Hi, our Saturday coding club needs a small drawing robot car: two driven wheels and a felt marker, so the kids (8 to 12) see their program as a line on paper. Curves and rosettes are what they love. Nobody needs lettering or gaps in the line. They should be able to change the wiring without soldering, and they'll run it indoors, on paper laid on tables and floors. We need 10 a year. I'd like to stay under €60 a cart in parts and materials.

It has to work with what the club owns. The markers have a 12 mm barrel, are 128 mm long capped, and the full 12 mm starts about 36 mm above the nib's tip. Batteries are single 9 V blocks, and one has to last an hour and a half of drawing. Lessons and add-on boards use the Uno R3 layout (68.6 x 53.3 mm, usual sockets, USB, barrel jack), so keep that. The carts live in trays 250 x 200 mm inside, with loose leads tucked in. Keep it under 350 g, since they do get dropped on toes. It should cross a 600 mm sheet in 4 seconds or less, or the kids wander off.

Drives wear out here, so a volunteer must be able to change one at the table in a quarter of an hour with a screwdriver. The maker is a small school-kit workshop that mostly works in wood. They can make a jig or two, but there's no money for moulds, and one person puts the carts together.

## Design

**What the brief asks of the cart**

Crossing 600 mm in 4 s means 150 mm/s on average, or 160 mm/s after a 0.5 s start. At 306 g the cart weighs about 3 N. Starting to roll in 0.5 s, with rolling drag and a rubbing nib, takes about 0.4 N, or 0.008 N m at each wheel. The hard load is a child holding a wheel while its motor stalls.

**1. The marker is the third foot**

A marker on the axle line would draw the cart's exact path, but it needs a castor and a gap between the drives. The club wants rosettes, so the marker stands in the nose, 140 mm ahead of the axle, and carries the front. That saves a castor. The price is that a turn on the spot draws a circle 280 mm across.

The battery sits behind the axle to lighten the nib. Nose parts give about 8,900 g mm about the axle and tail parts 2,500, so the nib carries (8,900 − 2,500)/140 = 46 g, about 15% of the weight.

**2. Drives with the driver built in**

A small geared stepper would keep count of its turns, but at a typical 15 rpm a 75 mm wheel makes only 59 mm/s. Plain gearmotors need a separate driver. Continuous-rotation servos of standard size have driver and 275:1 gearbox inside, and run at 60 rpm. The type chosen has its stop trimmer behind a hole in the end of the case, beside the lead. With the trimmer shut in, each new servo would need a computer to set its stop pulse.

| At each wheel | N m |
|---|---|
| Needed to start and roll | 0.008 |
| Tyre slips (1.28 N, friction 1, radius 37.5 mm) | 0.048 |
| Servo, running | 0.12 |
| Servo, stalled | 0.35 |

The tyre slips long before the servo stalls, so only a held wheel sees 0.35 N m.

**3. A deck that lines up the axle**

The servos lie on their sides under the deck, bottom to bottom, shafts outward. Screws through their lugs would need brackets. Instead, each case beds in a pocket 40.1 mm long and 2 mm deep, against a 2 mm rib. The 0.1 mm of play over about 29 mm of wall lets a shaft toe by 0.2° at most. Masking tape and two rubber bands hold up the outer ends, and come off by hand. A spruce bar, 60 x 20 x 5 mm, is screwed up under the inner ends, with a groove over tape and bands. Hot glue would hold them too, but each change of servo would then need a glue gun.

With both wheels held, the cases push on the bar with about 2 x 0.35/0.03 = 23 N. Two M2.5 screws carry that into brass inserts set in the deck with epoxy. Even if one insert takes it all, the epoxy sees only 0.5 N/mm². Tightening can pull harder, so a pull-out test in spruce must set the screws' torque. Bar, screws and inserts weigh about 5 g.

The deck is 5 mm spruce, 215 x 75 mm, about 30 g. The same piece in acrylic would weigh 79 g, and those 49 g more would use up what is left under the limit. Spruce also suits a wood shop.

**4. Everything in one row, inside the tray**

From nose to tail come marker, breadboard, controller and battery. The breadboard gives the solderless wiring. It lies crosswise, 55 mm along the cart and 82.5 mm across. Lengthwise it would add 27.5 mm to a 225 mm cart and miss the 250 mm tray. It overhangs the deck's sides, well ahead of the wheels.

The controller's USB socket and jack face the tail. The barrel plug goes in beside the battery, but the battery blocks the USB socket and must slip out of its bands for a new program.

**5. Wheels tall enough for the marker**

Speed alone needs a 51 mm wheel at 60 rpm. That would put the deck's underside at 25.5 + 8 = 33.5 mm, where the hole would meet the marker's thin neck. With 72 mm treads the underside is at 44 mm, on the full barrel, with room for a 4 mm collar below.

Each wheel is a cup, 61 mm across just above its rounded edge and 43 mm deep, with an inner skirt. A mould at perhaps €2,000 would put €100 on each of the first year's 20 shells, so they are printed in PETG, closed face down, without supports. The outer edge starts at 50° from upright for that reason. Bore and screw pilots are drilled in a jig, so that the wheel runs true.

Four screws at 15 mm radius tie the servo's horn to the shell. A stalled servo puts 0.35/(4 x 0.015) = 5.8 N on each. They cut their thread in bosses which lean on the skirt. For two screw diameters of thread 4.6 mm would do, but the points would then stand out 2.9 mm at the bottom of the cups, where children's fingers reach them. The bosses are 8.5 mm high, so the points end 1 mm below their tops.

Bare PETG would slip on paper. Three slices of natural-rubber tube are stretched on. The inner one is 23 mm wide, and the upper two are 12.5 mm wide and stand proud, which keeps the contact near a known track of 139.5 mm. Stretched, the outer one measures about 75 mm.

**6. A marker that goes back to the same height**

The hole is reamed to 11.95 mm for the 12 mm barrel, a push fit that stops the nib rocking. Rubber bands wound on the barrel above and below the deck fix the height, and the lower one marks it. The deck is level on the bare nib. The cap lifts the nose by 6°.

**7. Two supplies from one 9 V block**

Feeding the servos through a linear regulator would burn about 3.6 V x 1.4 A = 5 W with both stalled. A stock board of this layout has no rail for servos, so the controller is our own, with the same outline and sockets. It has a 2 A step-down converter for the servos and a small regulator for the logic. A tired battery then drops the servo rail first and the processor runs on.

**8. Leads**

Fourteen jumpers link controller, breadboard and the two servo plugs. The left servo's lead runs up ahead of its wheel and back over it, and the right one's rises through the 9 mm gap between deck and wheel. The battery lead ends in a right-angle plug whose tail leads the cord clear of the battery bands.

**How each piece is made**

- Deck: routed from a planed board, underside up, so that pockets, marker hole and the two insert holes share one set-up; marker hole then reamed, and the inserts set in epoxy.
- Servo bar: sawn from the same board, grooved and drilled.
- Wheel shells: printed, then jig-drilled.
- Treads: sliced from rubber tube.
- Controller: two-layer FR4 board, fitted, soldered and programmed.
- Bought: servos with horns, breadboard, jumpers, socket strips, USB socket, jack, crystals, reset button, the controller's chips and power parts (not drawn), battery and snap lead, marker, screws, inserts, tape and bands.

**Assembly**

1. Push the servos into their pockets, tape and band them, and screw the bar up under both.
2. Band the breadboard, the finished controller and the battery to the deck.
3. Stretch the treads on the shells and screw on the horns.
4. Press the wheels on the splines and drive the centre screws from inside the cups.
5. Push the marker up from below, tapered end first, wind on its collars and cap it.
6. Plug in jumpers and servo leads, then snap on the battery lead.
7. With the wheels lifted, plug in and look for a wheel that creeps. Every program begins with 5 s of the same stop pulse, 1.5 ms. In that time hold the servo's lead aside and turn its trimmer with a small flat screwdriver until the wheel stands still. The reset button gives another 5 s.

To change a servo, unplug its lead and slip out the battery, since the tape and servo bands run under it. Then take off the wheel, bar, bands and tape. The new servo needs a fresh strip of tape, and its stop trimmed as in step 7.

**Check against the brief**

| Target | Verdict |
|---|---|
| 600 mm in 4 s | Met: π x 72 mm x 1 rev/s = 226 mm/s, so 2.9 s with a 0.5 s start |
| Tray 250 x 200 mm | Met: 225 x 179 mm, leads tucked in |
| Under 350 g | To be tested: 306 g from typical parts, but about 341 g with pieces and leads added up, a thin margin, with the controller's undrawn parts and the servos' metal shafts still to add; weigh the first cart, and if it is over, cut the inner treads to 12.5 mm, which saves about 10 g |
| 1.5 h on one battery | To be tested: 1.5 W x 1.5 h = 2.25 Wh, near what a 9 V block gives at this drain; if it falls short, the servos must draw less |
| Club's marker, battery, board layout | Met on sizes: full barrel from 36 mm up, lower collar at 40 mm, board 68.6 x 53.3 mm; barrels may vary by more than the fit's 0.05 mm, so measure the club's before reaming; an add-on board covers the sockets, so it needs sockets of its own for the four jumpers that start there, and the controller's band must be moved over it |
| Wiring without soldering | Met: 14 plug-in jumpers, 400-contact breadboard |
| Drive changed in 15 minutes with a screwdriver | Met on tools: one screwdriver frees wheel and bar, a small one trims the stop, and bands and tape come off by hand; time to be tested |
| €60 | Not costed, so not shown; served by printed shells, tube slices and no castor, but not by a controller of our own; price the parts list before release |

**Weak spots still open**

- There are no encoders, so a straight line drifts with any difference between the servos, and a rosette may not close. If the first cart's doesn't, the wheels need encoders.
- There is no switch: the cart is stopped by pulling its plug. Nor does anything stop it at a table's edge. It needs a switch, and a rim round the paper or an edge sensor; none is in the model yet.
- The 5 s of stop pulse hold up every drawing, and a child's program that leaves them out gives a new servo nothing to be trimmed by. A bootloader that sends the pulse only when a jumper asks for it would cure both.
- The wheels hang on the servo shafts. A 20 N push on one wheel, 30 mm out, puts about 40 MPa in the plastic spline, so nobody should lean on the cart. A drop hits harder and can snap it, and these carts do get dropped: the servos need metal output shafts, then a drop test.

design.py (build123d, millimetres) builds the pieces and their assembly, and ends with product, the parts list, where each made piece names the folder of its shop programs. Its other words: bodies: what moves as one, the first standing still; joins: how the copies of a body hold; joints: a tree, each at 0 in the pose drawn; after: joints that move first; holds_by: the pair that keeps a setting, or hand, or load; lifted: off the floor for this move; stops: copies that meet at the end of a range; couples: gears, screws, belts and cables; rolls: how it runs on the floor; cables: drawn only; order: each copy with the way it comes from, and how far; show: about six seconds of the product at work; comes_out: pulls right out; along: threaded on before the wire is fixed; in_place: wound, tied or threaded where it sits; yearly: how many are made in a year; spec: the ratings, loads, sizes and flows of such a product; turn: leaves its place by turning; drives: what moves each axis; tools: tool points with their payload. Part 1 of 2:

FILE: design.py
"""Two-wheel drawing cart: a pointed plank on two continuous-rotation servos, with a marker as its third foot."""

from math import acos, atan2, cos, degrees, pi, radians, sin, tan

from build123d import *

# The cart's own frame starts at the middle of the axle: +x to the tail, -y to the black wheel, z square to the deck.

BASE = (Align.CENTER, Align.CENTER, Align.MIN)
PITCH = 2.54  # 0.1 inch grid of sockets, plugs and breadboard
NOSE_UP = 6  # the capped marker lifts the nose; the deck is level on the bare nib

# Plank
PLANK_W, PLANK_T = 75, 5
TAIL_X, NOSE_X = 48, -167
SHOULDER_X = NOSE_X + PLANK_W / 2  # right-angled point
PLANK_OUTLINE = [(TAIL_X, -PLANK_W / 2), (TAIL_X, PLANK_W / 2), (SHOULDER_X, PLANK_W / 2), (NOSE_X, 0), (SHOULDER_X, -PLANK_W / 2)]
PLANK_CORNER_R = 1
MARKER_X, MARKER_D = -140, 12
MARKER_HOLE_D = 11.95  # reamed 0.05 under the barrel: a push fit, so that the nib cannot rock
LEAD_IN = 0.3  # on the underside, round the marker hole and the servo pockets

# Servo, standard size 40 x 20: output on z, case along +x, bottom on z = 0
SERVO_L, SERVO_W, SERVO_WALL, SERVO_R = 40, 20, 1, 1
SERVO_MID_X = 10
SERVO_GAP = 1  # from the cart's middle to each bottom: half the rib between their pockets
COVER_TOP, GEAR_DECK, CASE_TOP, RIDGE_TOP, BOSS_TOP = 3, 23, 36, 37, 38.5
GEAR_DECK_T, RIDGE_W, RIDGE_L, BOSS_D = 1.5, 10, 25, 13
LUG_SPAN, LUG_W, LUG_Z, LUG_T = 54, 18, 27, 2.5
LUG_HOLES, LUG_HOLE_D, LUG_SLOT = (48, 10), 4.3, 2.5
POSTS, POST_D = (35.2, 15.2), 3.8
CASE_SCREW_D, CASE_SCREW_L, CASE_SCREW_SEAT, CASE_SCREW_HEAD = 2, 26, 1.4, 3.4
POST_THREAD_TOP = CASE_SCREW_SEAT + CASE_SCREW_L + 2
STAGES = [(0.25, 10, 62), (0.3, 10, 50), (0.4, 10, 35), (0.5, 13, 33)]  # module, pinion, wheel: 275 to 1
GEAR_SHIFT, BACKLASH, RUNNING_PLAY = 0.3, 0.03, 0.06
IDLER_X = STAGES[3][0] * sum(STAGES[3][1:]) / 2
MOTOR_X = IDLER_X + STAGES[0][0] * sum(STAGES[0][1:]) / 2
GEAR_LEVELS = [(23.1, 24.3, 27.4), (26, 27.3, 30.2), (27.5, 30.1, 34.9)]  # underside, top of wheel, top of pinion
OUTPUT_LEVELS = (30.3, 34.9)  # the last stage has the coarsest and widest teeth
GEAR_PIN_D, GEAR_PIN_TOP = 1.5, 36.2
IDLER_PIN_Z, MOTOR_PIN_Z = 21.8, 24.9
HOOD_D, HOOD_ROOF, HOOD_TOP = 7, 24.6, 25.9
COLUMN_D, SPIGOT_D, SPIGOT_TOP = 6, 4, 34
JOURNAL_D, JOURNAL_TOP, BUSH_D, BUSH_L = 7, 39, 9, 2.8
SPLINE_TEETH, SPLINE_D, SPLINE_ROOT_D, SPLINE_TOP = 25, 6, 5.4, 42.5  # 25T servo spline
MOTOR_D, MOTOR_L, MOTOR_NOSE_D, MOTOR_SHAFT_D, ARMATURE_D, PINION_TOP = 15.5, 16.5, 5, 1.5, 11, 24.4
MOTOR_TOP = GEAR_DECK - GEAR_DECK_T
TRIMMER_W, TRIMMER_H, TRIMMER_SHAFT_D, TRIMMER_SHAFT_TOP = 11, 5, 3, 28
STOP_SCREW_D, STOP_SCREW_L, STOP_HOLE_D, STOP_SCREW_Z = 2.5, 3, 3.2, MOTOR_TOP - TRIMMER_H / 2  # turned through a hole in the case's end
DRIVER_T = 0.8
CORE_D = 1.2  # one core of a servo lead
LEAD_Z = COVER_TOP + DRIVER_T + CORE_D / 2
LEAD_PAD_X, GROMMET_END_X, GROMMET_W, GROMMET_H = -7.2, -16, 6, 2.8
SERVO_END_X = SERVO_MID_X - SERVO_L / 2

# Servo pockets under the plank: their walls hold both shafts on one line, and the rib between them sets the track
POCKET_L, POCKET_DEPTH = SERVO_L + 0.1, 2
RELIEF_W = 7  # of the slots that free the corners of the case and take its lugs
RELIEFS = [(SERVO_GAP + RELIEF_W / 2, POCKET_L + RELIEF_W), (SERVO_GAP + LUG_Z + LUG_T / 2, LUG_SPAN + 3)]  # from the cart's middle, length

# Bar under both servo cases, on M2.5 screws that reach up past the cases into inserts in the plank
BAR_L, BAR_W, BAR_T, BAR_CORNER_R = 60, 20, 5, 1
BAR_GROOVE = 1.2  # over the tape and the servo bands
BAR_SCREWS_X = [SERVO_MID_X + side * 24.75 for side in (-1, 1)]  # between the servo leads, and ahead of the battery bands
BAR_SCREW_L, BAR_SINK = 25, 2
INSERT_D, INSERT_L = 3.5, 4

# Horn, in the servo's frame
HORN_HUB_D, HORN_HUB_Z, HORN_FACE, HORN_T = 9, 39.3, 45.5, 2
HORN_ARMS, HORN_TIP_D, HORN_TIP_R = 4, 6, 16
HORN_PILOT_D, HORN_PILOT_H, HORN_SCREW_SEAT = 8, 1, 44
HORN_LINK_HOLES, HORN_LINK_D = (7, 9.5, 12), 1.2
WHEEL_SCREW_R, WHEEL_SCREW_D, WHEEL_SCREW_L = 15, 2.2, 9.5  # the points end inside the shell's bosses
HORN_SCREW_D, HORN_SCREW_L = 2.5, 8
LEFT_HORN_TEETH, RIGHT_HORN_TEETH = 2, 2  # how many spline teeth each horn is turned

# Wheel, in the shape of a spray can's double-walled cap: axis z, closed face on z = 0
SHELL_D, SHELL_DEPTH, SHELL_DRAFT = 61, 43, 2
SHELL_EDGE_R = 4
SHELL_OVERHANG = 50  # the round edge meets the printer's bed at this angle from upright
SHELL_WALL, SHELL_FLOOR = 1.3, 1.4
SKIRT_D, SKIRT_WALL, SKIRT_H = 35, 0.9, 27
SCREW_BOSS_D, SCREW_BOSS_H = 5.5, 8.5  # 1 mm higher than the screws' points, against the skirt
SHELL_BORE, SHELL_LEAD_IN, SHELL_PILOT_D = 8.1, 0.4, 1.8  # for the horn's pilot and the ST2.2 screws
TREADS = {"inner": (66, 23, 7), "middle": (69, 12.5, 17.3), "outer": (72, 12.5, 17)}  # diameter, width, from the closed face
TREAD_WALLS = {"inner": 2.5, "middle": 2, "outer": 2}
AXLE_Z = TREADS["outer"][0] / 2

PLANK_Z = SERVO_W / 2 - POCKET_DEPTH
DECK_Z = PLANK_Z + PLANK_T

# Marker: axis z, tip of the cap on z = 0
MARKER_L, MARKER_END_D, MARKER_TAPER_L, MARKER_PARALLEL_L = 128, 7.5, 12, 32
CAP_OFF, POST_Z = 45, 122  # pull that frees the nib; where the cap sticks on the barrel's end
CAP_POSTED = CAP_OFF + 10  # turned over, it is pushed on from above
CAP_L, CAP_D, CAP_TIP_D, CAP_TIP_FLAT = 50, 12.6, 7.5, 5
CLIP_L, CLIP_W, CLIP_T, CLIP_OUT = 39, 3.5, 2, 9.2
NECK_D, NECK_Z, SNOUT_D, SNOUT_Z = 10.4, 38, 5, 21
NIB_D, NIB_Z, RESERVOIR_D, RESERVOIR_Z, RESERVOIR_TOP = 3.2, 14.5, 8, 42, 116
MARKER_Z = (MARKER_X + CAP_TIP_FLAT / 2) * tan(radians(NOSE_UP)) - AXLE_Z / cos(radians(NOSE_UP))  # cap on the floor
COLLAR_D, COLLAR_COIL_H, COLLAR_STRAND_D, COLLAR_TWISTS = 20, 2.6, 2.2, 3
COLLAR_TURN_D, COLLAR_LEAN = 2.4, 4
COLLAR_LEVELS = (4.7, 7.9, 10.1)  # above the deck
UNDER_COLLAR_D, UNDER_COLLAR_H = 17, 4  # eight turns of a band under the plank, which marks the set height
MARKER_RISE = PLANK_Z - UNDER_COLLAR_H - MARKER_Z - CAP_L  # until the cap meets that collar

# Controller, Arduino Uno R3 outline and sockets: origin at the corner by the jack, underside on z = 0
BOARD_L, BOARD_W, BOARD_T = 68.58, 53.34, 1.6
BOARD_OUTLINE = [(0, 0), (66.04, 0), (66.04, 2.54), (BOARD_L, 5.08), (BOARD_L, 37.85), (66.04, 40.39), (66.04, 51.82), (64.52, BOARD_W), (0, BOARD_W)]
BOARD_HOLES, BOARD_HOLE_D = [(13.97, 2.54), (15.24, 50.8), (66.04, 7.62), (66.04, 35.56)], 3.2
BOARD_X, BOARD_Y = -2, 21
TAIL_L = 3  # the board stands on its solder tails
STRIPS = {"blue": (10, 18.8, 50.8), "green": (8, 45.72, 50.8), "black": (8, 27.94, 2.54), "yellow": (6, 50.8, 2.54)}  # ways, first pin
STRIP_H, STRIP_PIN, PIN_HOLE_D = 8.5, 0.64, 1
USB_AT, USB_L, USB_W, USB_H, USB_BACK = (7.4, 38.1), 16.5, 12, 10.9, 1.5  # USB type B
USB_FLAP_L, USB_SEAM, USB_DIMPLES, USB_DIMPLE_D = 4, 0.3, [(-2.5, 4.6), (-4.5, 3.2)], 1.4  # the shell's rear flap, and the stakes in its sides
USB_PINS, USB_PIN_HOLE_D = [(x, y) for x in (0, -2) for y in (-1.25, 1.25)], 0.92
USB_LEGS, USB_LEG_HOLE_D = [(-4.71, y) for y in (-6.02, 6.02)], 2.33
JACK_AT, JACK_L, JACK_W, JACK_H, JACK_AXIS_Z, JACK_BACK = (8.3, 7.62), 14.5, 9, 11, 6.5, 0.8  # DC jack 5.5 x 2.1
JACK_TABS, JACK_SLOT = [(0, 0, 90), (-6, 0, 90), (-3, -4.7, 0)], (3, 1)
ISP_AT = (64.9, 27.94)
BUTTON_AT, BUTTON_W, BUTTON_H, PLUNGER_D, PLUNGER_TOP = (5.4, 49.8), 5.2, 2.8, 2.8, 4.3
BUTTON_COVER_T, BUTTON_WINDOW_W = 0.4, 2.4
CRYSTALS = [(53.2, 28.8, 90), (16.5, 38.2, 0)]  # processor, USB bridge
CRYSTAL_L, CRYSTAL_W, CRYSTAL_H = 11.4, 4.7, 4.2  # HC-49 SMD
SPARE_PADS = [(58.42 + i * PITCH, 15.7 + j * PITCH) for j in range(3) for i in range(4)] + [(12 + i * PITCH, 23.6) for i in range(4)]
SPARE_HOLE_D = 0.7

# Breadboard, half size, 400 contacts: centred, underside of the backing on z = 0
BREAD_X, BREAD_L, BREAD_W, BREAD_H, BACKING_T = -101.5, 82.5, 55, 9.5, 1
BREAD_COLUMNS, BREAD_HOLE, BREAD_SKIN = 30, 1, 1.2
ROWS = {row: (5.5 - i) * PITCH for i, row in enumerate("abcde")}
RAILS = {"-": 8.5 * PITCH, "+": 9.5 * PITCH}
RAIL_HOLES = [(i - 14) * PITCH for i in range(29) if i % 6 != 5]
GROOVE_W, GROOVE_DEPTH, SEAM_X, SEAM_W = 3.2, 1.2, 18, 0.3
END_TABS, SIDE_TABS, TAB_W, TAB_OUT, TAB_H = (-23, 0, 23), (-26, 26), 2.4, 1.5, 6
CLIP_SLOT_W, CLIP_SHEET, CLIP_GAP = 1.8, 0.2, 0.54
FIELD_CLIP_L, RAIL_CLIP_L = 5 * PITCH - 0.4, 29 * PITCH - 0.4
CLIP_H = BREAD_H - BACKING_T - BREAD_SKIN

# Battery, IEC 6LR61 with studs 12.7 apart: axis z, jacket from z = 0
BATTERY_L, BATTERY_W, BATTERY_T, BATTERY_R = 45, 26, 17, 2
BATTERY_X, BATTERY_Y = 6, -11.5
STUD_SPACING, STUD_H, STUD_D, STUD_NECK_D, SOCKET_D, STUD_FOOT = 12.7, 3.2, 5.8, 5.2, 8.4, 0.6
STUD_RIVET = [(0, 0), (0, -1.4), (2.4, -1.4), (2.4, -0.9), (1.5, -0.9), (1.5, 0)]  # half section of the rivet under each contact
SNAP_L, SNAP_W, SNAP_T = 27, 13, 2.4
SUPPLY_LEAD_D = 3.4
PLUG_AT, PLUG_HEADING = (95, 75), 115
PLUG_D, PLUG_L, BARREL_D, BARREL_BORE, BARREL_L = 9, 12, 5.5, 2.1, 9.5  # right-angle DC plug 5.5 x 2.1, centre positive
PLUG_TAIL_Z, PLUG_TAIL_D, PLUG_TAIL_L = 5, 7, 17  # it leads the cord up and away ahead of the battery bands
PLUG_STROKE = BARREL_L + 1

# Tape and rubber bands
BAND_T, BAND_BITE = 0.8, 0.1
TAPE_X, TAPE_W, TAPE_T = 13.5, 12, 0.15
SERVO_BANDS_X, SERVO_BAND_W = (8.8, 11.4), 2.5
BREAD_BAND_W = 1.5
BOARD_BAND_X, BOARD_BAND_W = -46, 3
NARROW_BAND_X, NARROW_BAND_W, BATTERY_BAND_X, BATTERY_BAND_W, BATTERY_BAND_SKEW = 37.8, 1.5, 41, 3, 4
BATTERY_LEAN = degrees(atan2(TAPE_T + BAND_T - 2 * BAND_BITE, TAIL_X - SERVO_BANDS_X[1]))  # its front lies on the servo bands

# Jumpers and servo plugs
WIRE_D, GRIP_D, GRIP_L, JUMPER_PIN_D, JUMPER_PIN_L = 1.3, 2.5, 12, 0.6, 6
CRIMP_D, CRIMP_Z = 1, (4, 9)  # the moulding closes round the crimp
SERVO_PLUG_L, PLUG_CRIMP_Z = 14, 8.5
LANCE_W, LANCE_L, LANCE_Z = 1.4, 2.5, 5.5  # windows in which the contacts latch
LEFT_PLUG = ((25, 12, 42), (-12, 0, 5), (1, 2, 2))  # lead end, the way it points, the way its contacts run
RIGHT_PLUG = ((-89, -38, 28), (-13, 4, 3), (0, -1, 2))


# ---------------------------------------------------------------- chassis and wheels

def make_plank():
    with BuildPart() as plank:
        with BuildSketch() as outline:
            Polygon(*PLANK_OUTLINE, align=None)
            fillet(outline.vertices(), PLANK_CORNER_R)
        extrude(amount=PLANK_T)
        with BuildSketch() as pockets:
            with Locations((SERVO_MID_X, SERVO_GAP)):
                Rectangle(POCKET_L, PLANK_W / 2, align=(Align.CENTER, Align.MIN))
            for y, length in RELIEFS:
                with Locations((SERVO_MID_X, y)):
                    SlotOverall(length, RELIEF_W)
            mirror(about=Plane.XZ)
        extrude(amount=POCKET_DEPTH, mode=Mode.SUBTRACT)
        chamfer([edge for edge in plank.edges().group_by(Axis.Z)[0] if pockets.sketch.distance_to(edge.center()) < 0.01], LEAD_IN)
        with Locations(Plane((MARKER_X, 0, 0), z_dir=(0, 0, -1))):
            CounterSinkHole(MARKER_HOLE_D / 2, MARKER_HOLE_D / 2 + LEAD_IN, counter_sink_angle=90)
        with Locations(*[(x, 0, 0) for x in BAR_SCREWS_X]):
            Cylinder(INSERT_D / 2, INSERT_L, align=BASE, mode=Mode.SUBTRACT)
            Hole(HORN_SCREW_D / 2 + 0.2)
    return plank.part


def make_servo_bar():
    with BuildPart() as bar:
        with BuildSketch():
            RectangleRounded(BAR_L, BAR_W, BAR_CORNER_R)
        extrude(amount=BAR_T)
        with Locations((TAPE_X - SERVO_MID_X, 0, BAR_T)):
            Box(TAPE_W + 2, 2 * BAR_W, 2 * BAR_GROOVE, mode=Mode.SUBTRACT)
        with Locations(*[(x - SERVO_MID_X, 0, 0) for x in BAR_SCREWS_X]):
            Cylinder(HORN_SCREW_D + 0.4, BAR_SINK, align=BASE, mode=Mode.SUBTRACT)
            Hole(HORN_SCREW_D / 2 + 0.15)
    return bar.part


def make_bar_insert():
    with BuildPart() as insert:
        Cylinder(INSERT_D / 2, INSERT_L, align=BASE)
        Hole(HORN_SCREW_D / 2)
    return insert.part


def cup_section(inset, floor):
    """Half section of the tapered cup from floor to the rim, inset from its outside."""
    draft, overhang = radians(SHELL_DRAFT), radians(SHELL_OVERHANG)
    centre_r, centre_z = SHELL_D / 2 + SHELL_EDGE_R * (tan(draft) - 1 / cos(draft)), SHELL_EDGE_R
    low, high = [(centre_r + (SHELL_EDGE_R - inset) * cos(a), centre_z - (SHELL_EDGE_R - inset) * sin(a)) for a in (overhang, draft)]
    rim = (high[0] + (SHELL_DEPTH - high[1]) * tan(draft), SHELL_DEPTH)
    with BuildSketch(Plane.XZ) as section:
        with BuildLine():
            Polyline(high, rim, (0, SHELL_DEPTH), (0, floor), (low[0] - (low[1] - floor) * tan(overhang), floor), low)
            RadiusArc(low, high, inset - SHELL_EDGE_R)
        make_face()
    return section.sketch


def make_wheel_shell():
    with BuildPart() as shell:
        revolve(cup_section(0, 0), Axis.Z)
        revolve(cup_section(SHELL_WALL, SHELL_FLOOR), Axis.Z, mode=Mode.SUBTRACT)
        with BuildSketch():
            Circle(SKIRT_D / 2)
            Circle(SKIRT_D / 2 - SKIRT_WALL, mode=Mode.SUBTRACT)
        extrude(amount=SKIRT_H)
        with PolarLocations(WHEEL_SCREW_R, HORN_ARMS):
            Cylinder(SCREW_BOSS_D / 2, SCREW_BOSS_H, align=BASE)
            Hole(SHELL_PILOT_D / 2)
        with Locations(Plane.XY.rotated((180, 0, 0))):
            CounterSinkHole(SHELL_BORE / 2, SHELL_BORE / 2 + SHELL_LEAD_IN, counter_sink_angle=90)
    return shell.part


def make_tread(layer):
    diameter, width, _ = TREADS[layer]
    with BuildPart() as tread:
        with BuildSketch():
            Circle(diameter / 2)
            Circle(diameter / 2 - TREAD_WALLS[layer], mode=Mode.SUBTRACT)
        extrude(amount=width)
    return tread.part


def make_inner_tread():
    return make_tread("inner")


def make_middle_tread():
    return make_tread("middle")


def make_outer_tread():
    return make_tread("outer")


def polar(radius, angle):
    return radius * cos(angle), radius * sin(angle)


def spline_outline():
    return [polar((SPLINE_ROOT_D if i % 2 else SPLINE_D) / 2, i * pi / SPLINE_TEETH) for i in range(2 * SPLINE_TEETH)]


def make_horn():
    with BuildPart() as horn:
        with BuildSketch(Plane.XY.offset(HORN_FACE)):
            with PolarLocations(0, HORN_ARMS):
                Polygon((0, -HORN_HUB_D / 2), (HORN_TIP_R, -HORN_TIP_D / 2), (HORN_TIP_R, HORN_TIP_D / 2), (0, HORN_HUB_D / 2), align=None)
            with PolarLocations(HORN_TIP_R, HORN_ARMS):
                Circle(HORN_TIP_D / 2)
        extrude(amount=-HORN_T)
        with Locations((0, 0, HORN_HUB_Z)):
            Cylinder(HORN_HUB_D / 2, HORN_FACE - HORN_HUB_Z, align=BASE)
        with Locations((0, 0, HORN_FACE)):
            Cylinder(HORN_PILOT_D / 2, HORN_PILOT_H, align=BASE)
        with BuildSketch(Plane.XY.offset(HORN_HUB_Z)):
            Polygon(*spline_outline(), align=None)
        extrude(amount=SPLINE_TOP - HORN_HUB_Z, mode=Mode.SUBTRACT)
        with Locations((0, 0, HORN_FACE + HORN_PILOT_H)):
            CounterBoreHole(HORN_SCREW_D / 2 + 0.15, HORN_SCREW_D + 0.4, HORN_FACE + HORN_PILOT_H - HORN_SCREW_SEAT)
        with PolarLocations(WHEEL_SCREW_R, HORN_ARMS):
            Hole(WHEEL_SCREW_D / 2 + 0.1)
        for radius in HORN_LINK_HOLES:
            with PolarLocations(radius, HORN_ARMS):
                Hole(HORN_LINK_D / 2)
    return horn.part


def pan_head_screw(d, length, head_d, head_h, point_d, point_l):
    with BuildPart() as screw:
        with BuildSketch(Plane.XZ) as section:
            Polygon((0, -length), (point_d / 2, -length), (d / 2, point_l - length), (d / 2, 0), (head_d / 2, 0), (head_d / 2, head_h), (0, head_h), align=None)
            fillet(section.vertices().group_by(Axis.Y)[-1].sort_by(Axis.X)[-1], head_h / 2)
        revolve(axis=Axis.Z)
        with BuildSketch(Plane.XY.offset(head_h)):
            with PolarLocations(0, 2, angular_range=180):
                Rectangle(d, d / 4)
        extrude(amount=-0.6 * head_h, mode=Mode.SUBTRACT)
    return screw.part


def make_wheel_screw():
    return pan_head_screw(WHEEL_SCREW_D, WHEEL_SCREW_L, 4.2, 1.8, 0.4, 1.8)


def make_horn_screw():
    return pan_head_screw(HORN_SCREW_D, HORN_SCREW_L, 5, 2.1, 1.9, 0.3)


def make_bar_screw():
    return pan_head_screw(HORN_SCREW_D, BAR_SCREW_L, 5, 2.1, 1.9, 0.3)


# ---------------------------------------------------------------- servo

def tooth_outline(module, teeth, shift, phase):
    """Involute teeth of 20 degrees, the first one phase pitches from +x."""
    def involute(angle):
        return tan(angle) - angle

    pitch_r, pressure = module * teeth / 2, radians(20)
    base_r = pitch_r * cos(pressure)
    root_r, tip_r = pitch_r + module * (shift - 1.25), pitch_r + module * (shift + 1)
    half = (module * (pi / 2 + 2 * shift * tan(pressure)) - BACKLASH) / (2 * pitch_r) + involute(pressure)
    flank = [(r, half - involute(acos(min(base_r / r, 1)))) for r in (root_r, pitch_r + module * shift, tip_r)]
    tooth = [(r, -a) for r, a in flank] + flank[::-1]
    return [polar(r, a + 2 * pi * (i + phase) / teeth) for i in range(teeth) for r, a in tooth]


def pinion_outline(stage):
    module, teeth, _ = STAGES[stage]
    return tooth_outline(module, teeth, GEAR_SHIFT, (teeth + 1) / 2)  # a gap faces -x


def wheel_outline(stage):
    module, _, teeth = STAGES[stage]
    return tooth_outline(module, teeth, -GEAR_SHIFT, 0)


def case_section(inside=False):
    """Outline of the servo case, or of the room between its walls and corner posts."""
    with BuildSketch() as section:
        with Locations((SERVO_MID_X, 0)):
            if inside:
                Rectangle(SERVO_L - 2 * SERVO_WALL, SERVO_W - 2 * SERVO_WALL)
                with GridLocations(*POSTS, 2, 2):
                    Circle(POST_D / 2, mode=Mode.SUBTRACT)
            else:
                RectangleRounded(SERVO_L, SERVO_W, SERVO_R)
    return section.sketch.faces().sort_by(SortBy.AREA)[-1]


def post_places(z):
    return [(SERVO_MID_X + i * POSTS[0] / 2, j * POSTS[1] / 2, z) for i in (-1, 1) for j in (-1, 1)]


def make_servo_cover():
    with BuildPart() as cover:
        extrude(case_section(), COVER_TOP, (0, 0, 1))
        chamfer(cover.edges().group_by(Axis.Z)[0], 0.3)
        chamfer(cover.edges().group_by(Axis.Z)[-1], 0.2)
        extrude(Pos(Z=SERVO_WALL) * case_section(inside=True), COVER_TOP, (0, 0, 1), mode=Mode.SUBTRACT)
        with Locations(*post_places(0)):
            Cylinder(CASE_SCREW_HEAD / 2 + 0.1, CASE_SCREW_SEAT, align=BASE, mode=Mode.SUBTRACT)
            Hole(CASE_SCREW_D / 2 + 0.1)
    return cover.part


def make_servo_case():
    with BuildPart() as case:
        extrude(Pos(Z=COVER_TOP) * case_section(), GEAR_DECK - COVER_TOP, (0, 0, 1))
        chamfer(case.edges().group_by(Axis.Z)[-1], 0.2)
        extrude(case_section(inside=True), MOTOR_TOP, (0, 0, 1), mode=Mode.SUBTRACT)
        with Locations((0, 0, GEAR_DECK)):
            Cylinder(COLUMN_D / 2, OUTPUT_LEVELS[0] - 0.1 - GEAR_DECK, align=BASE)
            Cylinder(SPIGOT_D / 2, SPIGOT_TOP - GEAR_DECK, align=BASE)
        Cylinder(TRIMMER_SHAFT_D / 2, TRIMMER_SHAFT_TOP + 0.5, align=BASE, mode=Mode.SUBTRACT)
        with Locations((MOTOR_X, 0, GEAR_DECK)):  # hood over the motor's pinion, open toward the first gear
            Cylinder(HOOD_D / 2, HOOD_TOP - GEAR_DECK, align=BASE)
        with Locations((IDLER_X, 0, GEAR_DECK)):
            Cylinder(SERVO_W / 2 - 1.7, HOOD_ROOF - GEAR_DECK, align=BASE, mode=Mode.SUBTRACT)
        with Locations((MOTOR_X, 0, 0)):
            Cylinder(MOTOR_NOSE_D / 2, HOOD_ROOF, align=BASE, mode=Mode.SUBTRACT)
        with Locations((IDLER_X, 0, IDLER_PIN_Z), (MOTOR_X, 0, MOTOR_PIN_Z)):
            Cylinder(GEAR_PIN_D / 2, 2, align=BASE, mode=Mode.SUBTRACT)
        with Locations((SERVO_END_X, 0, LEAD_Z)):
            Box(3 * SERVO_WALL, GROMMET_W, GROMMET_H, mode=Mode.SUBTRACT)
        with Locations((SERVO_END_X, 0, STOP_SCREW_Z)):
            Cylinder(STOP_HOLE_D / 2, 3 * SERVO_WALL, rotation=(0, 90, 0), mode=Mode.SUBTRACT)
        with Locations(*post_places(0)):
            Hole(CASE_SCREW_D / 2 + 0.1)
    return case.part


def make_servo_top():
    roof = CASE_TOP - SERVO_WALL
    with BuildPart() as top:
        extrude(Pos(Z=GEAR_DECK) * case_section(), CASE_TOP - GEAR_DECK, (0, 0, 1))
        chamfer(top.edges().group_by(Axis.Z)[-1], 0.5)
        with BuildSketch(Plane.XY.offset(CASE_TOP)):
            RectangleRounded(RIDGE_L, RIDGE_W, SERVO_R, align=(Align.MIN, Align.CENTER))
        extrude(amount=RIDGE_TOP - CASE_TOP)
        with Locations((0, 0, CASE_TOP)):
            Cylinder(BOSS_D / 2, BOSS_TOP - CASE_TOP, align=BASE)
        with BuildSketch(Plane.XY.offset(LUG_Z)):
            with Locations((SERVO_MID_X, 0)):
                RectangleRounded(LUG_SPAN, LUG_W, 1)
                with GridLocations(*LUG_HOLES, 2, 2):
                    Circle(LUG_HOLE_D / 2, mode=Mode.SUBTRACT)
                with GridLocations(LUG_SPAN, LUG_HOLES[1], 2, 2):
                    Rectangle(LUG_SPAN - LUG_HOLES[0], LUG_SLOT, mode=Mode.SUBTRACT)
        extrude(amount=LUG_T)
        with BuildSketch(Plane.XZ):  # gussets of the lugs
            with Locations((SERVO_MID_X, LUG_Z + LUG_T)):
                Trapezoid(LUG_SPAN - 1, 2, 17, align=(Align.CENTER, Align.MIN))
        extrude(amount=0.75, both=True)
        extrude(case_section(inside=True), roof, (0, 0, 1), mode=Mode.SUBTRACT)
        with Locations((MOTOR_X, 0, GEAR_LEVELS[1][2] + 0.1)):
            Cylinder(COLUMN_D / 2, CASE_TOP - GEAR_LEVELS[1][2] - 0.1, align=BASE)
        with Locations((IDLER_X, 0, 0), (MOTOR_X, 0, 0)):
            Cylinder(GEAR_PIN_D / 2, GEAR_PIN_TOP, align=BASE, mode=Mode.SUBTRACT)
        Cylinder(BUSH_D / 2, roof + BUSH_L, align=BASE, mode=Mode.SUBTRACT)
        Hole(JOURNAL_D / 2 + 0.2)
        with Locations(*post_places(0)):
            Cylinder(CASE_SCREW_D / 2, POST_THREAD_TOP, align=BASE, mode=Mode.SUBTRACT)
    return top.part


def make_servo_screw():
    return pan_head_screw(CASE_SCREW_D, CASE_SCREW_L, CASE_SCREW_HEAD, 1.3, 1.5, 0.3)


def make_servo_motor():
    bottom = MOTOR_TOP - MOTOR_L
    with BuildPart() as motor:
        with Locations((0, 0, bottom)):
            Cylinder(MOTOR_D / 2, MOTOR_L, align=BASE)
        fillet(motor.edges().group_by(Axis.Z)[-1], 0.6)
        with Locations((0, 0, MOTOR_TOP)):
            Cylinder(MOTOR_NOSE_D / 2, GEAR_DECK_T - 0.2, align=BASE)
        with Locations((0, 0, COVER_TOP + DRIVER_T)):  # solder tags
            with GridLocations(0, ARMATURE_D, 1, 2):
                Box(1.6, 0.4, bottom - COVER_TOP, align=BASE)
        with Locations((0, 0, bottom + 2)):
            Cylinder(ARMATURE_D / 2 + 0.3, MOTOR_L - 3, align=BASE, mode=Mode.SUBTRACT)
        Hole((MOTOR_SHAFT_D + RUNNING_PLAY) / 2)
    return motor.part


def make_servo_rotor():
    bottom = MOTOR_TOP - MOTOR_L
    with BuildPart() as rotor:
        with BuildSketch(Plane.XY.offset(bottom + 5)):  # three-pole armature
            Circle(ARMATURE_D / 2)
            with PolarLocations(ARMATURE_D / 2, 3):
                SlotOverall(6, 1.2, mode=Mode.SUBTRACT)
        extrude(amount=MOTOR_L - 7.5)
        with Locations((0, 0, bottom + 2.1)):  # commutator and thrust collar
            Cylinder(MOTOR_SHAFT_D, MOTOR_L - 3.2, align=BASE)
        with Locations((0, 0, bottom)):
            Cylinder(MOTOR_SHAFT_D / 2, PINION_TOP - bottom, align=BASE)
        with BuildSketch(Plane.XY.offset(GEAR_DECK)):
            Polygon(*pinion_outline(0), align=None)
        extrude(amount=PINION_TOP - GEAR_DECK)
    return rotor.part


def compound_gear(stage):
    under, shoulder, top = GEAR_LEVELS[stage]
    with BuildPart() as gear:
        with BuildSketch(Plane.XY.offset(under)):
            Polygon(*wheel_outline(stage), align=None)
        extrude(amount=shoulder - under)
        with BuildSketch(Plane.XY.offset(shoulder)):
            Polygon(*pinion_outline(stage + 1), align=None)
        extrude(amount=top - shoulder)
        with Locations((0, 0, top)):
            Hole((GEAR_PIN_D + RUNNING_PLAY) / 2)
    return gear.part


def make_first_gear():
    return compound_gear(0)


def make_second_gear():
    return compound_gear(1)


def make_third_gear():
    return compound_gear(2)


def make_output_gear():
    under, top = OUTPUT_LEVELS
    with BuildPart() as gear:
        with BuildSketch(Plane.XY.offset(under)):
            Polygon(*wheel_outline(3), align=None)
        extrude(amount=top - under)
        with Locations((0, 0, top)):
            Cylinder(JOURNAL_D / 2, JOURNAL_TOP - top, align=BASE)
        with BuildSketch(Plane.XY.offset(JOURNAL_TOP)):
            Polygon(*spline_outline(), align=None)
        extrude(amount=SPLINE_TOP - JOURNAL_TOP)
        Cylinder((SPIGOT_D + RUNNING_PLAY) / 2, SPIGOT_TOP + 0.2, align=BASE, mode=Mode.SUBTRACT)
        with Locations((0, 0, SPLINE_TOP)):
            Hole(HORN_SCREW_D / 2, SPLINE_TOP - top)
    return gear.part


def gear_pin(foot):
    with BuildPart() as pin:
        Cylinder(GEAR_PIN_D / 2, GEAR_PIN_TOP - foot, align=BASE)
        chamfer(pin.edges().filter_by(GeomType.CIRCLE), 0.15)
    return pin.part


def make_long_gear_pin():
    return gear_pin(IDLER_PIN_Z)


def make_short_gear_pin():
    return gear_pin(MOTOR_PIN_Z)


def make_output_bush():
    with BuildPart() as bush:
        Cylinder(BUSH_D / 2, BUSH_L, align=BASE)
        Hole((JOURNAL_D + RUNNING_PLAY) / 2)
    return bush.part


def make_servo_trimmer():
    with BuildPart() as trimmer:
        with BuildSketch(Plane.XY.offset(MOTOR_TOP)):
            RectangleRounded(TRIMMER_W, TRIMMER_W, 1)
        extrude(amount=-TRIMMER_H)
        with Locations((0, 0, MOTOR_TOP)):  # the shaft ends short of the output gear
            Cylinder(TRIMMER_SHAFT_D / 2, TRIMMER_SHAFT_TOP - MOTOR_TOP, align=BASE)
        with Locations((0.5 - TRIMMER_W / 2, 0, COVER_TOP + DRIVER_T)):
            with GridLocations(0, PITCH, 1, 3):
                Box(0.4, 0.9, MOTOR_TOP - TRIMMER_H - COVER_TOP, align=BASE)
        with BuildSketch(Plane.YZ.offset(-TRIMMER_W / 2)):  # slotted screw that trims the stop
            with Locations((0, STOP_SCREW_Z)):
                Circle(STOP_SCREW_D / 2)
        extrude(amount=-STOP_SCREW_L)
        with Locations((-TRIMMER_W / 2 - STOP_SCREW_L, 0, STOP_SCREW_Z)):
            Box(1, 2 * STOP_SCREW_D, 0.5, mode=Mode.SUBTRACT)
    return trimmer.part


def make_servo_driver():
    with BuildPart() as driver:
        with BuildSketch(Plane.XY.offset(COVER_TOP)):
            with Locations((SERVO_MID_X, 0)):
                Rectangle(SERVO_L - 2 * SERVO_WALL - 0.4, SERVO_W - 2 * SERVO_WALL - 0.4)
                with GridLocations(*POSTS, 2, 2):
                    Circle(POST_D / 2 + 0.3, mode=Mode.SUBTRACT)
        extrude(amount=DRIVER_T)
        with BuildSketch(Plane.XY.offset(COVER_TOP)):  # pulse decoder and the four transistors of the bridge
            Rectangle(5, 4.4)
            with Locations((IDLER_X, 0)):
                with GridLocations(4.5, 6, 2, 2):
                    Rectangle(2.9, 1.5)
        extrude(amount=-1.1)
        with Locations((IDLER_X / 2, 0, COVER_TOP + DRIVER_T)):  # buffer capacitor
            Box(3.5, 2.8, 1.9, align=BASE)
    return driver.part


def make_servo_grommet():
    with BuildPart() as grommet:
        with BuildSketch(Plane.YZ.offset(SERVO_END_X)):
            RectangleRounded(GROMMET_W + 1.4, GROMMET_H + 1.4, 0.6)
        with BuildSketch(Plane.YZ.offset(GROMMET_END_X)):
            RectangleRounded(GROMMET_W - 0.6, GROMMET_H, 0.6)
        loft()
        with Locations((SERVO_END_X + SERVO_WALL / 2, 0, 0)):
            Box(SERVO_WALL, GROMMET_W, GROMMET_H)
        with BuildSketch(Plane.YZ):
            SlotOverall(3 * CORE_D + 0.2, CORE_D + 0.2)
        extrude(amount=GROMMET_END_X, mode=Mode.SUBTRACT)
    return grommet.part


def make_servo_plug():
    """Three sockets at 2.54: ground, supply, signal. The lead comes in at z = 0."""
    with BuildPart() as plug:
        Box(3 * PITCH + 0.3, PITCH + 0.1, SERVO_PLUG_L, align=BASE)
        chamfer(plug.edges().filter_by(Axis.Z).group_by(Axis.Y)[-1], 0.5)
        with GridLocations(PITCH, 0, 3, 1):
            Hole(JUMPER_PIN_D / 2)
            Cylinder(CORE_D / 2 + 0.1, PLUG_CRIMP_Z, align=BASE, mode=Mode.SUBTRACT)
            with Locations((0, -PITCH / 2, LANCE_Z), (0, PITCH / 2, LANCE_Z)):
                Box(LANCE_W, 0.6, LANCE_L, align=BASE, mode=Mode.SUBTRACT)
    return plug.part


# ---------------------------------------------------------------- controller

def make_controller():
    with BuildPart() as board:
        with BuildSketch():
            Polygon(*BOARD_OUTLINE, align=None)
            with Locations(*BOARD_HOLES):
                Circle(BOARD_HOLE_D / 2, mode=Mode.SUBTRACT)
            with Locations(*[(x + i * PITCH, y) for ways, x, y in STRIPS.values() for i in range(ways)]):
                Circle(PIN_HOLE_D / 2, mode=Mode.SUBTRACT)
            with Locations(ISP_AT):
                with GridLocations(PITCH, PITCH, 2, 3):
                    Circle(PIN_HOLE_D / 2, mode=Mode.SUBTRACT)
            with Locations(*SPARE_PADS):
                Circle(SPARE_HOLE_D / 2, mode=Mode.SUBTRACT)
            with Locations(USB_AT):
                with Locations(*USB_PINS):
                    Circle(USB_PIN_HOLE_D / 2, mode=Mode.SUBTRACT)
                with Locations(*USB_LEGS):
                    Circle(USB_LEG_HOLE_D / 2, mode=Mode.SUBTRACT)
            with Locations(JACK_AT):
                with Locations(*[Location((x, y), turn) for x, y, turn in JACK_TABS]):
                    SlotOverall(*JACK_SLOT, mode=Mode.SUBTRACT)
        extrude(amount=BOARD_T)
    return board.part


def socket_strip(colour):
    """Stands on z = 0, first pin at the origin."""
    ways = STRIPS[colour][0]
    with BuildPart() as strip:
        with Locations(((ways - 1) * PITCH / 2, 0, 0)):
            Box(ways * PITCH + 0.4, PITCH, STRIP_H, align=BASE)
        with Locations(*[(i * PITCH, 0, -BOARD_T - TAIL_L) for i in range(ways)]):
            Box(STRIP_PIN, STRIP_PIN, BOARD_T + TAIL_L, align=BASE)
        with Locations(*[(i * PITCH, 0, STRIP_H) for i in range(ways)]):
            Box(1.3, 1.3, 2, mode=Mode.SUBTRACT)
            Hole(JUMPER_PIN_D / 2, JUMPER_PIN_L + 0.5)
    return strip.part


def make_blue_strip():
    return socket_strip("blue")


def make_green_strip():
    return socket_strip("green")


def make_black_strip():
    return socket_strip("black")


def make_yellow_strip():
    return socket_strip("yellow")


def make_usb_socket():
    mouth = Plane.YZ.offset(USB_BACK - USB_L)
    with BuildPart() as socket:
        with Locations((USB_BACK - USB_L / 2, 0, 0)):
            Box(USB_L, USB_W, USB_H, align=BASE)
        fillet(socket.edges().filter_by(Axis.X).group_by(Axis.Z)[-1], 0.5)
        with BuildSketch(mouth) as opening:
            with Locations((0, USB_H / 2)):
                Rectangle(8.45, 7.78)
                chamfer(opening.vertices().group_by(Axis.Y)[-1], 1.4)
                Rectangle(5.6, 3.2, mode=Mode.SUBTRACT)
        extrude(amount=9, mode=Mode.SUBTRACT)
        with Locations((USB_BACK - USB_FLAP_L, 0, USB_H)):
            Box(USB_SEAM, USB_W, 2 * USB_SEAM, mode=Mode.SUBTRACT)
        with Locations(*[(x, side * USB_W / 2, z) for x, z in USB_DIMPLES for side in (-1, 1)]):
            Cylinder(USB_DIMPLE_D / 2, 2 * USB_SEAM, rotation=(90, 0, 0), mode=Mode.SUBTRACT)
        with BuildSketch():
            with Locations(*USB_PINS):
                Circle(STRIP_PIN / 2)
            with Locations(*USB_LEGS):
                Rectangle(1.8, 0.8)
        extrude(amount=-BOARD_T - TAIL_L)
    return socket.part


def make_power_jack():
    mouth = Plane.YZ.offset(JACK_BACK - JACK_L)
    with BuildPart() as jack:
        with BuildSketch(mouth):
            Rectangle(JACK_W, JACK_AXIS_Z, align=(Align.CENTER, Align.MIN))
            with Locations((0, JACK_AXIS_Z)):
                Circle(JACK_W / 2 - 0.4)
        extrude(amount=JACK_L)
        with BuildSketch(mouth):
            Rectangle(JACK_W, JACK_H, align=(Align.CENTER, Align.MIN))
        extrude(amount=3.5)
        with BuildSketch(mouth):
            with Locations((0, JACK_AXIS_Z)):
                Circle(BARREL_D / 2 + 0.4)
                Circle(BARREL_BORE / 2 - 0.05, mode=Mode.SUBTRACT)
        extrude(amount=BARREL_L, mode=Mode.SUBTRACT)
        with BuildSketch():
            with Locations(*[Location((x, y), turn) for x, y, turn in JACK_TABS]):
                Rectangle(2.2, 0.6)
        extrude(amount=-BOARD_T - TAIL_L)
    return jack.part


def make_crystal():
    with BuildPart() as crystal:
        with BuildSketch():
            SlotOverall(CRYSTAL_L, CRYSTAL_W)
        extrude(amount=1)
        with BuildSketch():
            SlotOverall(CRYSTAL_L - 1, CRYSTAL_W - 1)
        extrude(amount=CRYSTAL_H)
        fillet(crystal.edges().group_by(Axis.Z)[-1], 0.5)
        Box(CRYSTAL_L + 1.4, 0.8, 0.3, align=BASE)
    return crystal.part


def make_reset_button():
    with BuildPart() as button:
        Box(BUTTON_W, BUTTON_W, BUTTON_H, align=BASE)
        with GridLocations(0, BUTTON_W, 1, 2):  # windows between the tabs of its cover
            Box(BUTTON_WINDOW_W, 2 * BUTTON_COVER_T, BUTTON_H - BUTTON_COVER_T, align=BASE, mode=Mode.SUBTRACT)
        with GridLocations(0, 3, 1, 2):
            Box(BUTTON_W + 2.8, 0.7, 0.3, align=BASE)
    return button.part


def make_reset_plunger():
    with BuildPart() as plunger:
        Cylinder(PLUNGER_D / 2, PLUNGER_TOP - BUTTON_H, align=BASE)
        fillet(plunger.edges().group_by(Axis.Z)[-1], 0.3)
    return plunger.part


# ---------------------------------------------------------------- breadboard and jumpers

def column_y(number):
    return (number - (BREAD_COLUMNS + 1) / 2) * PITCH


FIELD_CLIPS = [(side * ROWS["c"], column_y(n + 1)) for side in (1, -1) for n in range(BREAD_COLUMNS)]
RAIL_CLIPS = [(side * x, 0) for side in (1, -1) for x in RAILS.values()]


def make_breadboard():
    with BuildPart() as body:
        with BuildSketch(Plane.XY.offset(BACKING_T)):
            RectangleRounded(BREAD_W, BREAD_L, 0.8)
        extrude(amount=BREAD_H - BACKING_T)
        tabs = [Location((x, -BREAD_L / 2)) for x in END_TABS] + [Location((-BREAD_W / 2, y), -90) for y in SIDE_TABS]
        notches = [Location((x, BREAD_L / 2)) for x in END_TABS] + [Location((BREAD_W / 2, y), -90) for y in SIDE_TABS]
        for places, mode in ((tabs, Mode.ADD), (notches, Mode.SUBTRACT)):  # dovetails that join boards
            with BuildSketch(Plane.XY.offset(BACKING_T)):
                with Locations(*places):
                    Trapezoid(TAB_W, TAB_OUT, 78, align=(Align.CENTER, Align.MAX))
            extrude(amount=TAB_H - BACKING_T, mode=mode)
        with Locations((0, 0, BREAD_H)):
            Box(GROOVE_W, BREAD_L, 2 * GROOVE_DEPTH, mode=Mode.SUBTRACT)
            with GridLocations(2 * SEAM_X, 0, 2, 1):
                Box(SEAM_W, BREAD_L, 2 * SEAM_W, mode=Mode.SUBTRACT)
        with GridLocations(2 * SEAM_X, BREAD_L, 2, 2):  # the rail strips' seams run on down both ends
            Box(SEAM_W, 2 * SEAM_W, BREAD_H, align=BASE, mode=Mode.SUBTRACT)
        with BuildSketch(Plane.XY.offset(BACKING_T)):
            with Locations(*FIELD_CLIPS):
                Rectangle(FIELD_CLIP_L, CLIP_SLOT_W)
            with Locations(*RAIL_CLIPS):
                Rectangle(CLIP_SLOT_W, RAIL_CLIP_L)
        extrude(amount=CLIP_H, mode=Mode.SUBTRACT)
        field = [(x, column_y(n + 1)) for x in ROWS.values() for n in range(BREAD_COLUMNS)]
        rails = [(x, y) for x in RAILS.values() for y in RAIL_HOLES]
        with Locations(*[(side * x, y, BREAD_H) for side in (1, -1) for x, y in field + rails]):
            Box(BREAD_HOLE, BREAD_HOLE, 2 * BREAD_SKIN, mode=Mode.SUBTRACT)
    return body.part


def make_breadboard_backing():
    with BuildPart() as backing:
        with BuildSketch():
            RectangleRounded(BREAD_W, BREAD_L, 0.8)
        extrude(amount=BACKING_T)
    return backing.part


def contact_clip(length, contacts):
    """A spring channel along x, slit into pairs of fingers that close on a pin."""
    outer, pinch = CLIP_SLOT_W / 2, CLIP_GAP / 2
    with BuildPart() as clip:
        with BuildSketch(Plane.YZ):
            Polygon((0, 0), (outer, 0), (outer, 2), (pinch + CLIP_SHEET, CLIP_H - 2), (pinch + CLIP_SHEET, CLIP_H - 1), (outer, CLIP_H), (outer - CLIP_SHEET, CLIP_H),
                    (pinch, CLIP_H - 1), (pinch, CLIP_H - 2), (outer - CLIP_SHEET, 2), (outer - CLIP_SHEET, CLIP_SHEET), (0, CLIP_SHEET), align=None)
            mirror(about=Plane.YZ)
        extrude(amount=length / 2, both=True)
        with Locations((0, 0, 2)):
            with GridLocations(PITCH, 0, contacts - 1, 1):
                Box(0.4, CLIP_SLOT_W, CLIP_H, align=BASE, mode=Mode.SUBTRACT)
    return clip.part


def make_field_clip():
    return contact_clip(FIELD_CLIP_L, 5)


def make_rail_clip():
    return contact_clip(RAIL_CLIP_L, 29)


def make_jumper_grip():
    with BuildPart() as grip:
        with BuildSketch(Plane.XZ):
            Polygon((0.8, 0), (GRIP_D / 2 - 0.1, 1), (GRIP_D / 2 - 0.1, GRIP_L - 3), (GRIP_D / 2, GRIP_L - 3), (GRIP_D / 2, GRIP_L - 2), (GRIP_D / 2 - 0.1, GRIP_L - 2),
                    (GRIP_D / 2 - 0.2, GRIP_L), (WIRE_D / 2, GRIP_L), (WIRE_D / 2, GRIP_L - 1), (0, GRIP_L - 1), (0, 0), align=None)
        revolve(axis=Axis.Z)
        add(make_jumper_pin(), mode=Mode.SUBTRACT)
    return grip.part


def make_jumper_pin():
    with BuildPart() as pin:
        with Locations((0, 0, -JUMPER_PIN_L)):
            Cylinder(JUMPER_PIN_D / 2, JUMPER_PIN_L + GRIP_L - 1, align=BASE)
        chamfer(pin.edges().group_by(Axis.Z)[0], 0.15)
        with Locations((0, 0, CRIMP_Z[0])):
            Cylinder(CRIMP_D / 2, CRIMP_Z[1] - CRIMP_Z[0], align=BASE)
    return pin.part


# ---------------------------------------------------------------- battery

def stud_rivet():
    with BuildPart() as rivet:
        with BuildSketch(Plane.XZ):
            Polygon(*STUD_RIVET, align=None)
        revolve(axis=Axis.Z)
    return rivet.part


def make_battery():
    with BuildPart() as battery:
        with BuildSketch():
            RectangleRounded(BATTERY_T, BATTERY_W, BATTERY_R)
        extrude(amount=BATTERY_L)
        fillet(battery.edges().group_by(Axis.Z)[0] + battery.edges().group_by(Axis.Z)[-1], 0.6)
        with Locations((0, 0, BATTERY_L)):
            with GridLocations(0, STUD_SPACING, 1, 2):
                add(stud_rivet(), mode=Mode.SUBTRACT)
    return battery.part


def make_stud():
    with BuildPart() as stud:
        with BuildSketch(Plane.XZ):
            Polygon((0, 0), (SOCKET_D / 2 - 0.5, 0), (SOCKET_D / 2 - 0.5, STUD_FOOT), (STUD_NECK_D / 2, STUD_FOOT), (STUD_NECK_D / 2, 1.4), (STUD_D / 2, 2), (STUD_D / 2, 2.6), (STUD_NECK_D / 2, STUD_H), (0, STUD_H), align=None)
        revolve(axis=Axis.Z)
        add(stud_rivet())
    return stud.part


def make_stud_socket():
    with BuildPart() as socket:
        with BuildSketch(Plane.XZ):
            Polygon((0, 0), (SOCKET_D / 2 - 0.5, 0), (SOCKET_D / 2, 1.2), (SOCKET_D / 2, 2.4), (SOCKET_D / 2 - 0.6, STUD_H), (STUD_NECK_D / 2, STUD_H), (STUD_NECK_D / 2, 2.4), (STUD_D / 2, 1.8),
                    (STUD_D / 2, STUD_FOOT), (0, STUD_FOOT), align=None)
        revolve(axis=Axis.Z)
        add(stud_rivet())
        with Locations((0, 0, STUD_FOOT)):  # six spring leaves
            with PolarLocations(0, 3, angular_range=180):
                Box(SOCKET_D + 1, 0.5, STUD_H, align=BASE, mode=Mode.SUBTRACT)
    return socket.part


def make_snap_pad():
    with BuildPart() as pad:
        with BuildSketch():
            SlotOverall(SNAP_L, SNAP_W, rotation=90)
        extrude(amount=SNAP_T)
        fillet(pad.edges().group_by(Axis.Z)[-1], 1)
        with GridLocations(0, STUD_SPACING, 1, 2):
            add(stud_rivet(), rotation=(180, 0, 0), mode=Mode.SUBTRACT)
    return pad.part


def make_plug_grip():
    with BuildPart() as grip:
        Cylinder(PLUG_D / 2, PLUG_L, align=BASE)
        fillet(grip.edges().group_by(Axis.Z)[0], 1)
        with BuildSketch(Plane.XY.offset(PLUG_TAIL_Z)):
            Polygon((0, 0), (PLUG_TAIL_D / 2, 0), (PLUG_TAIL_D / 2, PLUG_TAIL_L / 2), (SUPPLY_LEAD_D / 2 + 0.8, PLUG_TAIL_L), (0, PLUG_TAIL_L), align=None)
        revolve(axis=Axis((0, 0, PLUG_TAIL_Z), (0, 1, 0)))
        with Locations((0, 0, PLUG_L)):
            add(make_plug_barrel(), mode=Mode.SUBTRACT)
    return grip.part


def make_plug_barrel():
    with BuildPart() as barrel:
        Cylinder(BARREL_D / 2, 2 * BARREL_L)
        chamfer(barrel.edges().group_by(Axis.Z)[-1], 0.5)
        with Locations((0, 0, -BARREL_L / 2)):  # collar that anchors it in the moulding
            Cylinder(BARREL_D / 2 + 0.6, 1.5)
        Cylinder(BARREL_BORE / 2, BARREL_L, align=BASE, mode=Mode.SUBTRACT)
    return barrel.part

# ---------------------------------------------------------------- marker

def make_marker_barrel():
    with BuildPart() as barrel:
        with BuildSketch(Plane.XZ):
            with BuildLine():
                Polyline((MARKER_D / 2 - 0.2, MARKER_L - MARKER_TAPER_L), (MARKER_D / 2, CAP_L + MARKER_PARALLEL_L), (MARKER_D / 2, CAP_L), (NECK_D / 2, CAP_L), (NECK_D / 2, NECK_Z), (NECK_D / 2 - 1.2, NECK_Z - 9), (SNOUT_D / 2, SNOUT_Z), (NIB_D / 2, SNOUT_Z),
                         (NIB_D / 2, NECK_Z - 8), (RESERVOIR_D / 2, RESERVOIR_Z), (RESERVOIR_D / 2, RESERVOIR_TOP + 2), (0, MARKER_L - 3), (0, MARKER_L - 0.6), (1.2, MARKER_L - 0.6), (1.6, MARKER_L), (MARKER_END_D / 2 - 0.8, MARKER_L))
                RadiusArc((MARKER_END_D / 2 - 0.8, MARKER_L), (MARKER_END_D / 2 + 0.3, MARKER_L - 1), 1.5)
                RadiusArc((MARKER_END_D / 2 + 0.3, MARKER_L - 1), (MARKER_D / 2 - 0.2, MARKER_L - MARKER_TAPER_L), 36)
            make_face()
        revolve(axis=Axis.Z)
    return barrel.part


def make_marker_nib():
    with BuildPart() as nib:
        with BuildSketch(Plane.XZ):
            Polygon((0, NIB_Z), (0.4, NIB_Z), (NIB_D / 2, NIB_Z + 5), (NIB_D / 2, RESERVOIR_Z), (0, RESERVOIR_Z), align=None)
        revolve(axis=Axis.Z)
    return nib.part


def make_ink_reservoir():
    with BuildPart() as reservoir:
        Cylinder(RESERVOIR_D / 2, RESERVOIR_TOP - RESERVOIR_Z, align=BASE)
    return reservoir.part


def make_marker_cap():
    with BuildPart() as cap:
        with BuildSketch(Plane.XZ):
            with BuildLine():
                Polyline((CAP_D / 2, CAP_L / 2), (CAP_D / 2, CAP_L), (NECK_D / 2, CAP_L), (NECK_D / 2, CAP_L / 2), (SNOUT_D / 2, 3), (0, 2), (0, 0), (CAP_TIP_FLAT / 2, 0))
                RadiusArc((CAP_TIP_FLAT / 2, 0), (CAP_TIP_D / 2, 1.2), -1.6)
                RadiusArc((CAP_TIP_D / 2, 1.2), (CAP_D / 2, CAP_L / 2), -115)
            make_face()
        revolve(axis=Axis.Z)
        inner = CLIP_T - CLIP_OUT
        with BuildSketch(Plane.XZ) as clip:
            Polygon((-CAP_TIP_D / 2 + 0.3, 2), (-CLIP_OUT + 0.5, 2), (-CLIP_OUT, CLIP_L), (-CAP_D / 2 - 0.2, CLIP_L), (inner, CLIP_L - 4), (inner + 0.4, 9), (-CAP_TIP_D / 2 - 0.6, 9), align=None)
            fillet(clip.vertices().sort_by(Axis.X)[:2], 1.2)
        extrude(amount=CLIP_W / 2, both=True)
    return cap.part


def wound_band(diameter, height):
    with BuildPart() as coil:
        with BuildSketch(Plane.XZ):
            with Locations((MARKER_D / 2 - BAND_BITE, 0)):
                RectangleRounded((diameter - MARKER_D) / 2, height, 0.9, align=Align.MIN)
        revolve(axis=Axis.Z)
    return coil.part


def make_collar_coil():
    return wound_band(COLLAR_D, COLLAR_COIL_H)


def make_under_collar():
    return wound_band(UNDER_COLLAR_D, UNDER_COLLAR_H)


def make_collar_twist():
    """One of two strands that wind round each other on the barrel; its ends tuck under at the inside."""
    strand_r, steps = COLLAR_STRAND_D / 2, 12 * COLLAR_TWISTS
    ring_r = MARKER_D / 2 + COLLAR_STRAND_D - BAND_BITE
    angles = [pi / COLLAR_TWISTS + radians(357) * i / steps for i in range(steps + 1)]
    with BuildPart() as twist:
        with BuildLine() as path:
            Spline([(*polar(ring_r + strand_r * cos(COLLAR_TWISTS * a), a), strand_r * sin(COLLAR_TWISTS * a)) for a in angles])
        with BuildSketch(Plane(path.line @ 0, z_dir=path.line % 0)):
            Circle(strand_r)
        sweep()
    return twist.part


def make_collar_turn():
    with BuildPart() as turn:
        Torus((MARKER_D + COLLAR_TURN_D) / 2 - BAND_BITE, COLLAR_TURN_D / 2)
    return turn.part


# ---------------------------------------------------------------- tape and bands, as stretched

def both_sides(half):
    return half + [(-y, z) for y, z in reversed(half)]


def stretched_band(girth, width, course=((0, -PLANK_W), (0, PLANK_W)), thickness=BAND_T, lift=-BAND_BITE, under=None):
    """A band round the outline girth (y, z); from above it follows course (x, y), and below the plank under, if that differs."""
    def strip(run):
        with BuildSketch() as plan:
            Polygon(*[(x + width / 2, y) for x, y in run], *[(x - width / 2, y) for x, y in reversed(run)], align=None)
        return plan.sketch

    with BuildPart() as lane:
        extrude(Pos(Z=PLANK_Z + PLANK_T / 2) * strip(course), PLANK_W, (0, 0, 1))
        extrude(Pos(Z=PLANK_Z + PLANK_T / 2) * strip(under or course), PLANK_W, (0, 0, -1))
    with BuildPart() as band:
        with BuildSketch(Plane.YZ):
            held = Polygon(*girth, align=None, mode=Mode.PRIVATE)
            add(offset(held, lift + thickness, mode=Mode.PRIVATE))
            add(offset(held, lift, mode=Mode.PRIVATE) if lift else held, mode=Mode.SUBTRACT)
        extrude(amount=PLANK_W / 2, both=True)
        add(lane.part, mode=Mode.INTERSECT)
    return band.part


SERVO_GIRTH = both_sides([(SERVO_GAP + CASE_TOP, -SERVO_W / 2), (SERVO_GAP + RIDGE_TOP, -RIDGE_W / 2), (SERVO_GAP + RIDGE_TOP, RIDGE_W / 2), (PLANK_W / 2, DECK_Z)])
PLANK_GIRTH = [(-PLANK_W / 2, DECK_Z), (-PLANK_W / 2, PLANK_Z), (PLANK_W / 2, PLANK_Z), (PLANK_W / 2, DECK_Z)]
STRIP_TOP = DECK_Z + TAIL_L + BOARD_T + STRIP_H


def make_servo_tape():
    return stretched_band(SERVO_GIRTH, TAPE_W, thickness=TAPE_T, lift=0)


def make_servo_band():
    return stretched_band(SERVO_GIRTH, SERVO_BAND_W, lift=TAPE_T - BAND_BITE)


def make_breadboard_band():
    end, floor = BREAD_L / 2, DECK_Z + BREAD_H - GROOVE_DEPTH
    girth = [*PLANK_GIRTH[1:3], (end, DECK_Z), (end, floor), (-end, floor), (-end - TAB_OUT, DECK_Z + TAB_H), (-end - TAB_OUT, DECK_Z + BACKING_T)]
    return stretched_band(girth, BREAD_BAND_W)


def make_controller_band():
    far, near = BOARD_Y - STRIPS["black"][2] + PITCH / 2, BOARD_Y - STRIPS["blue"][2] - PITCH / 2
    return stretched_band([*PLANK_GIRTH, (far, STRIP_TOP), (near, STRIP_TOP)], BOARD_BAND_W, [(-1, -PLANK_W), (0, near), (-4, far), (-4, PLANK_W)])


def battery_band(width):
    """It runs askew to the right edge; under the plank it passes behind the lugs of the servos."""
    far, near, top = BATTERY_Y + BATTERY_W / 2, BATTERY_Y - BATTERY_W / 2, DECK_Z + BATTERY_T + 2 * BAND_BITE
    girth = [*PLANK_GIRTH, (far - BATTERY_R / 2, top - 0.2), (far - BATTERY_R, top), (near + BATTERY_R, top), (near + BATTERY_R / 4, top - BATTERY_R / 3)]
    right_edge = [(-BATTERY_BAND_SKEW, PLANK_W / 2 - BAND_T), (-BATTERY_BAND_SKEW, PLANK_W)]
    return stretched_band(girth, width, [(0, -PLANK_W), (0, near), (-0.5, far), *right_edge], under=[(0, -PLANK_W), (0, SERVO_GAP + LUG_Z + LUG_T), *right_edge])


def make_narrow_battery_band():
    return battery_band(NARROW_BAND_W)


def make_battery_band():
    return battery_band(BATTERY_BAND_W)
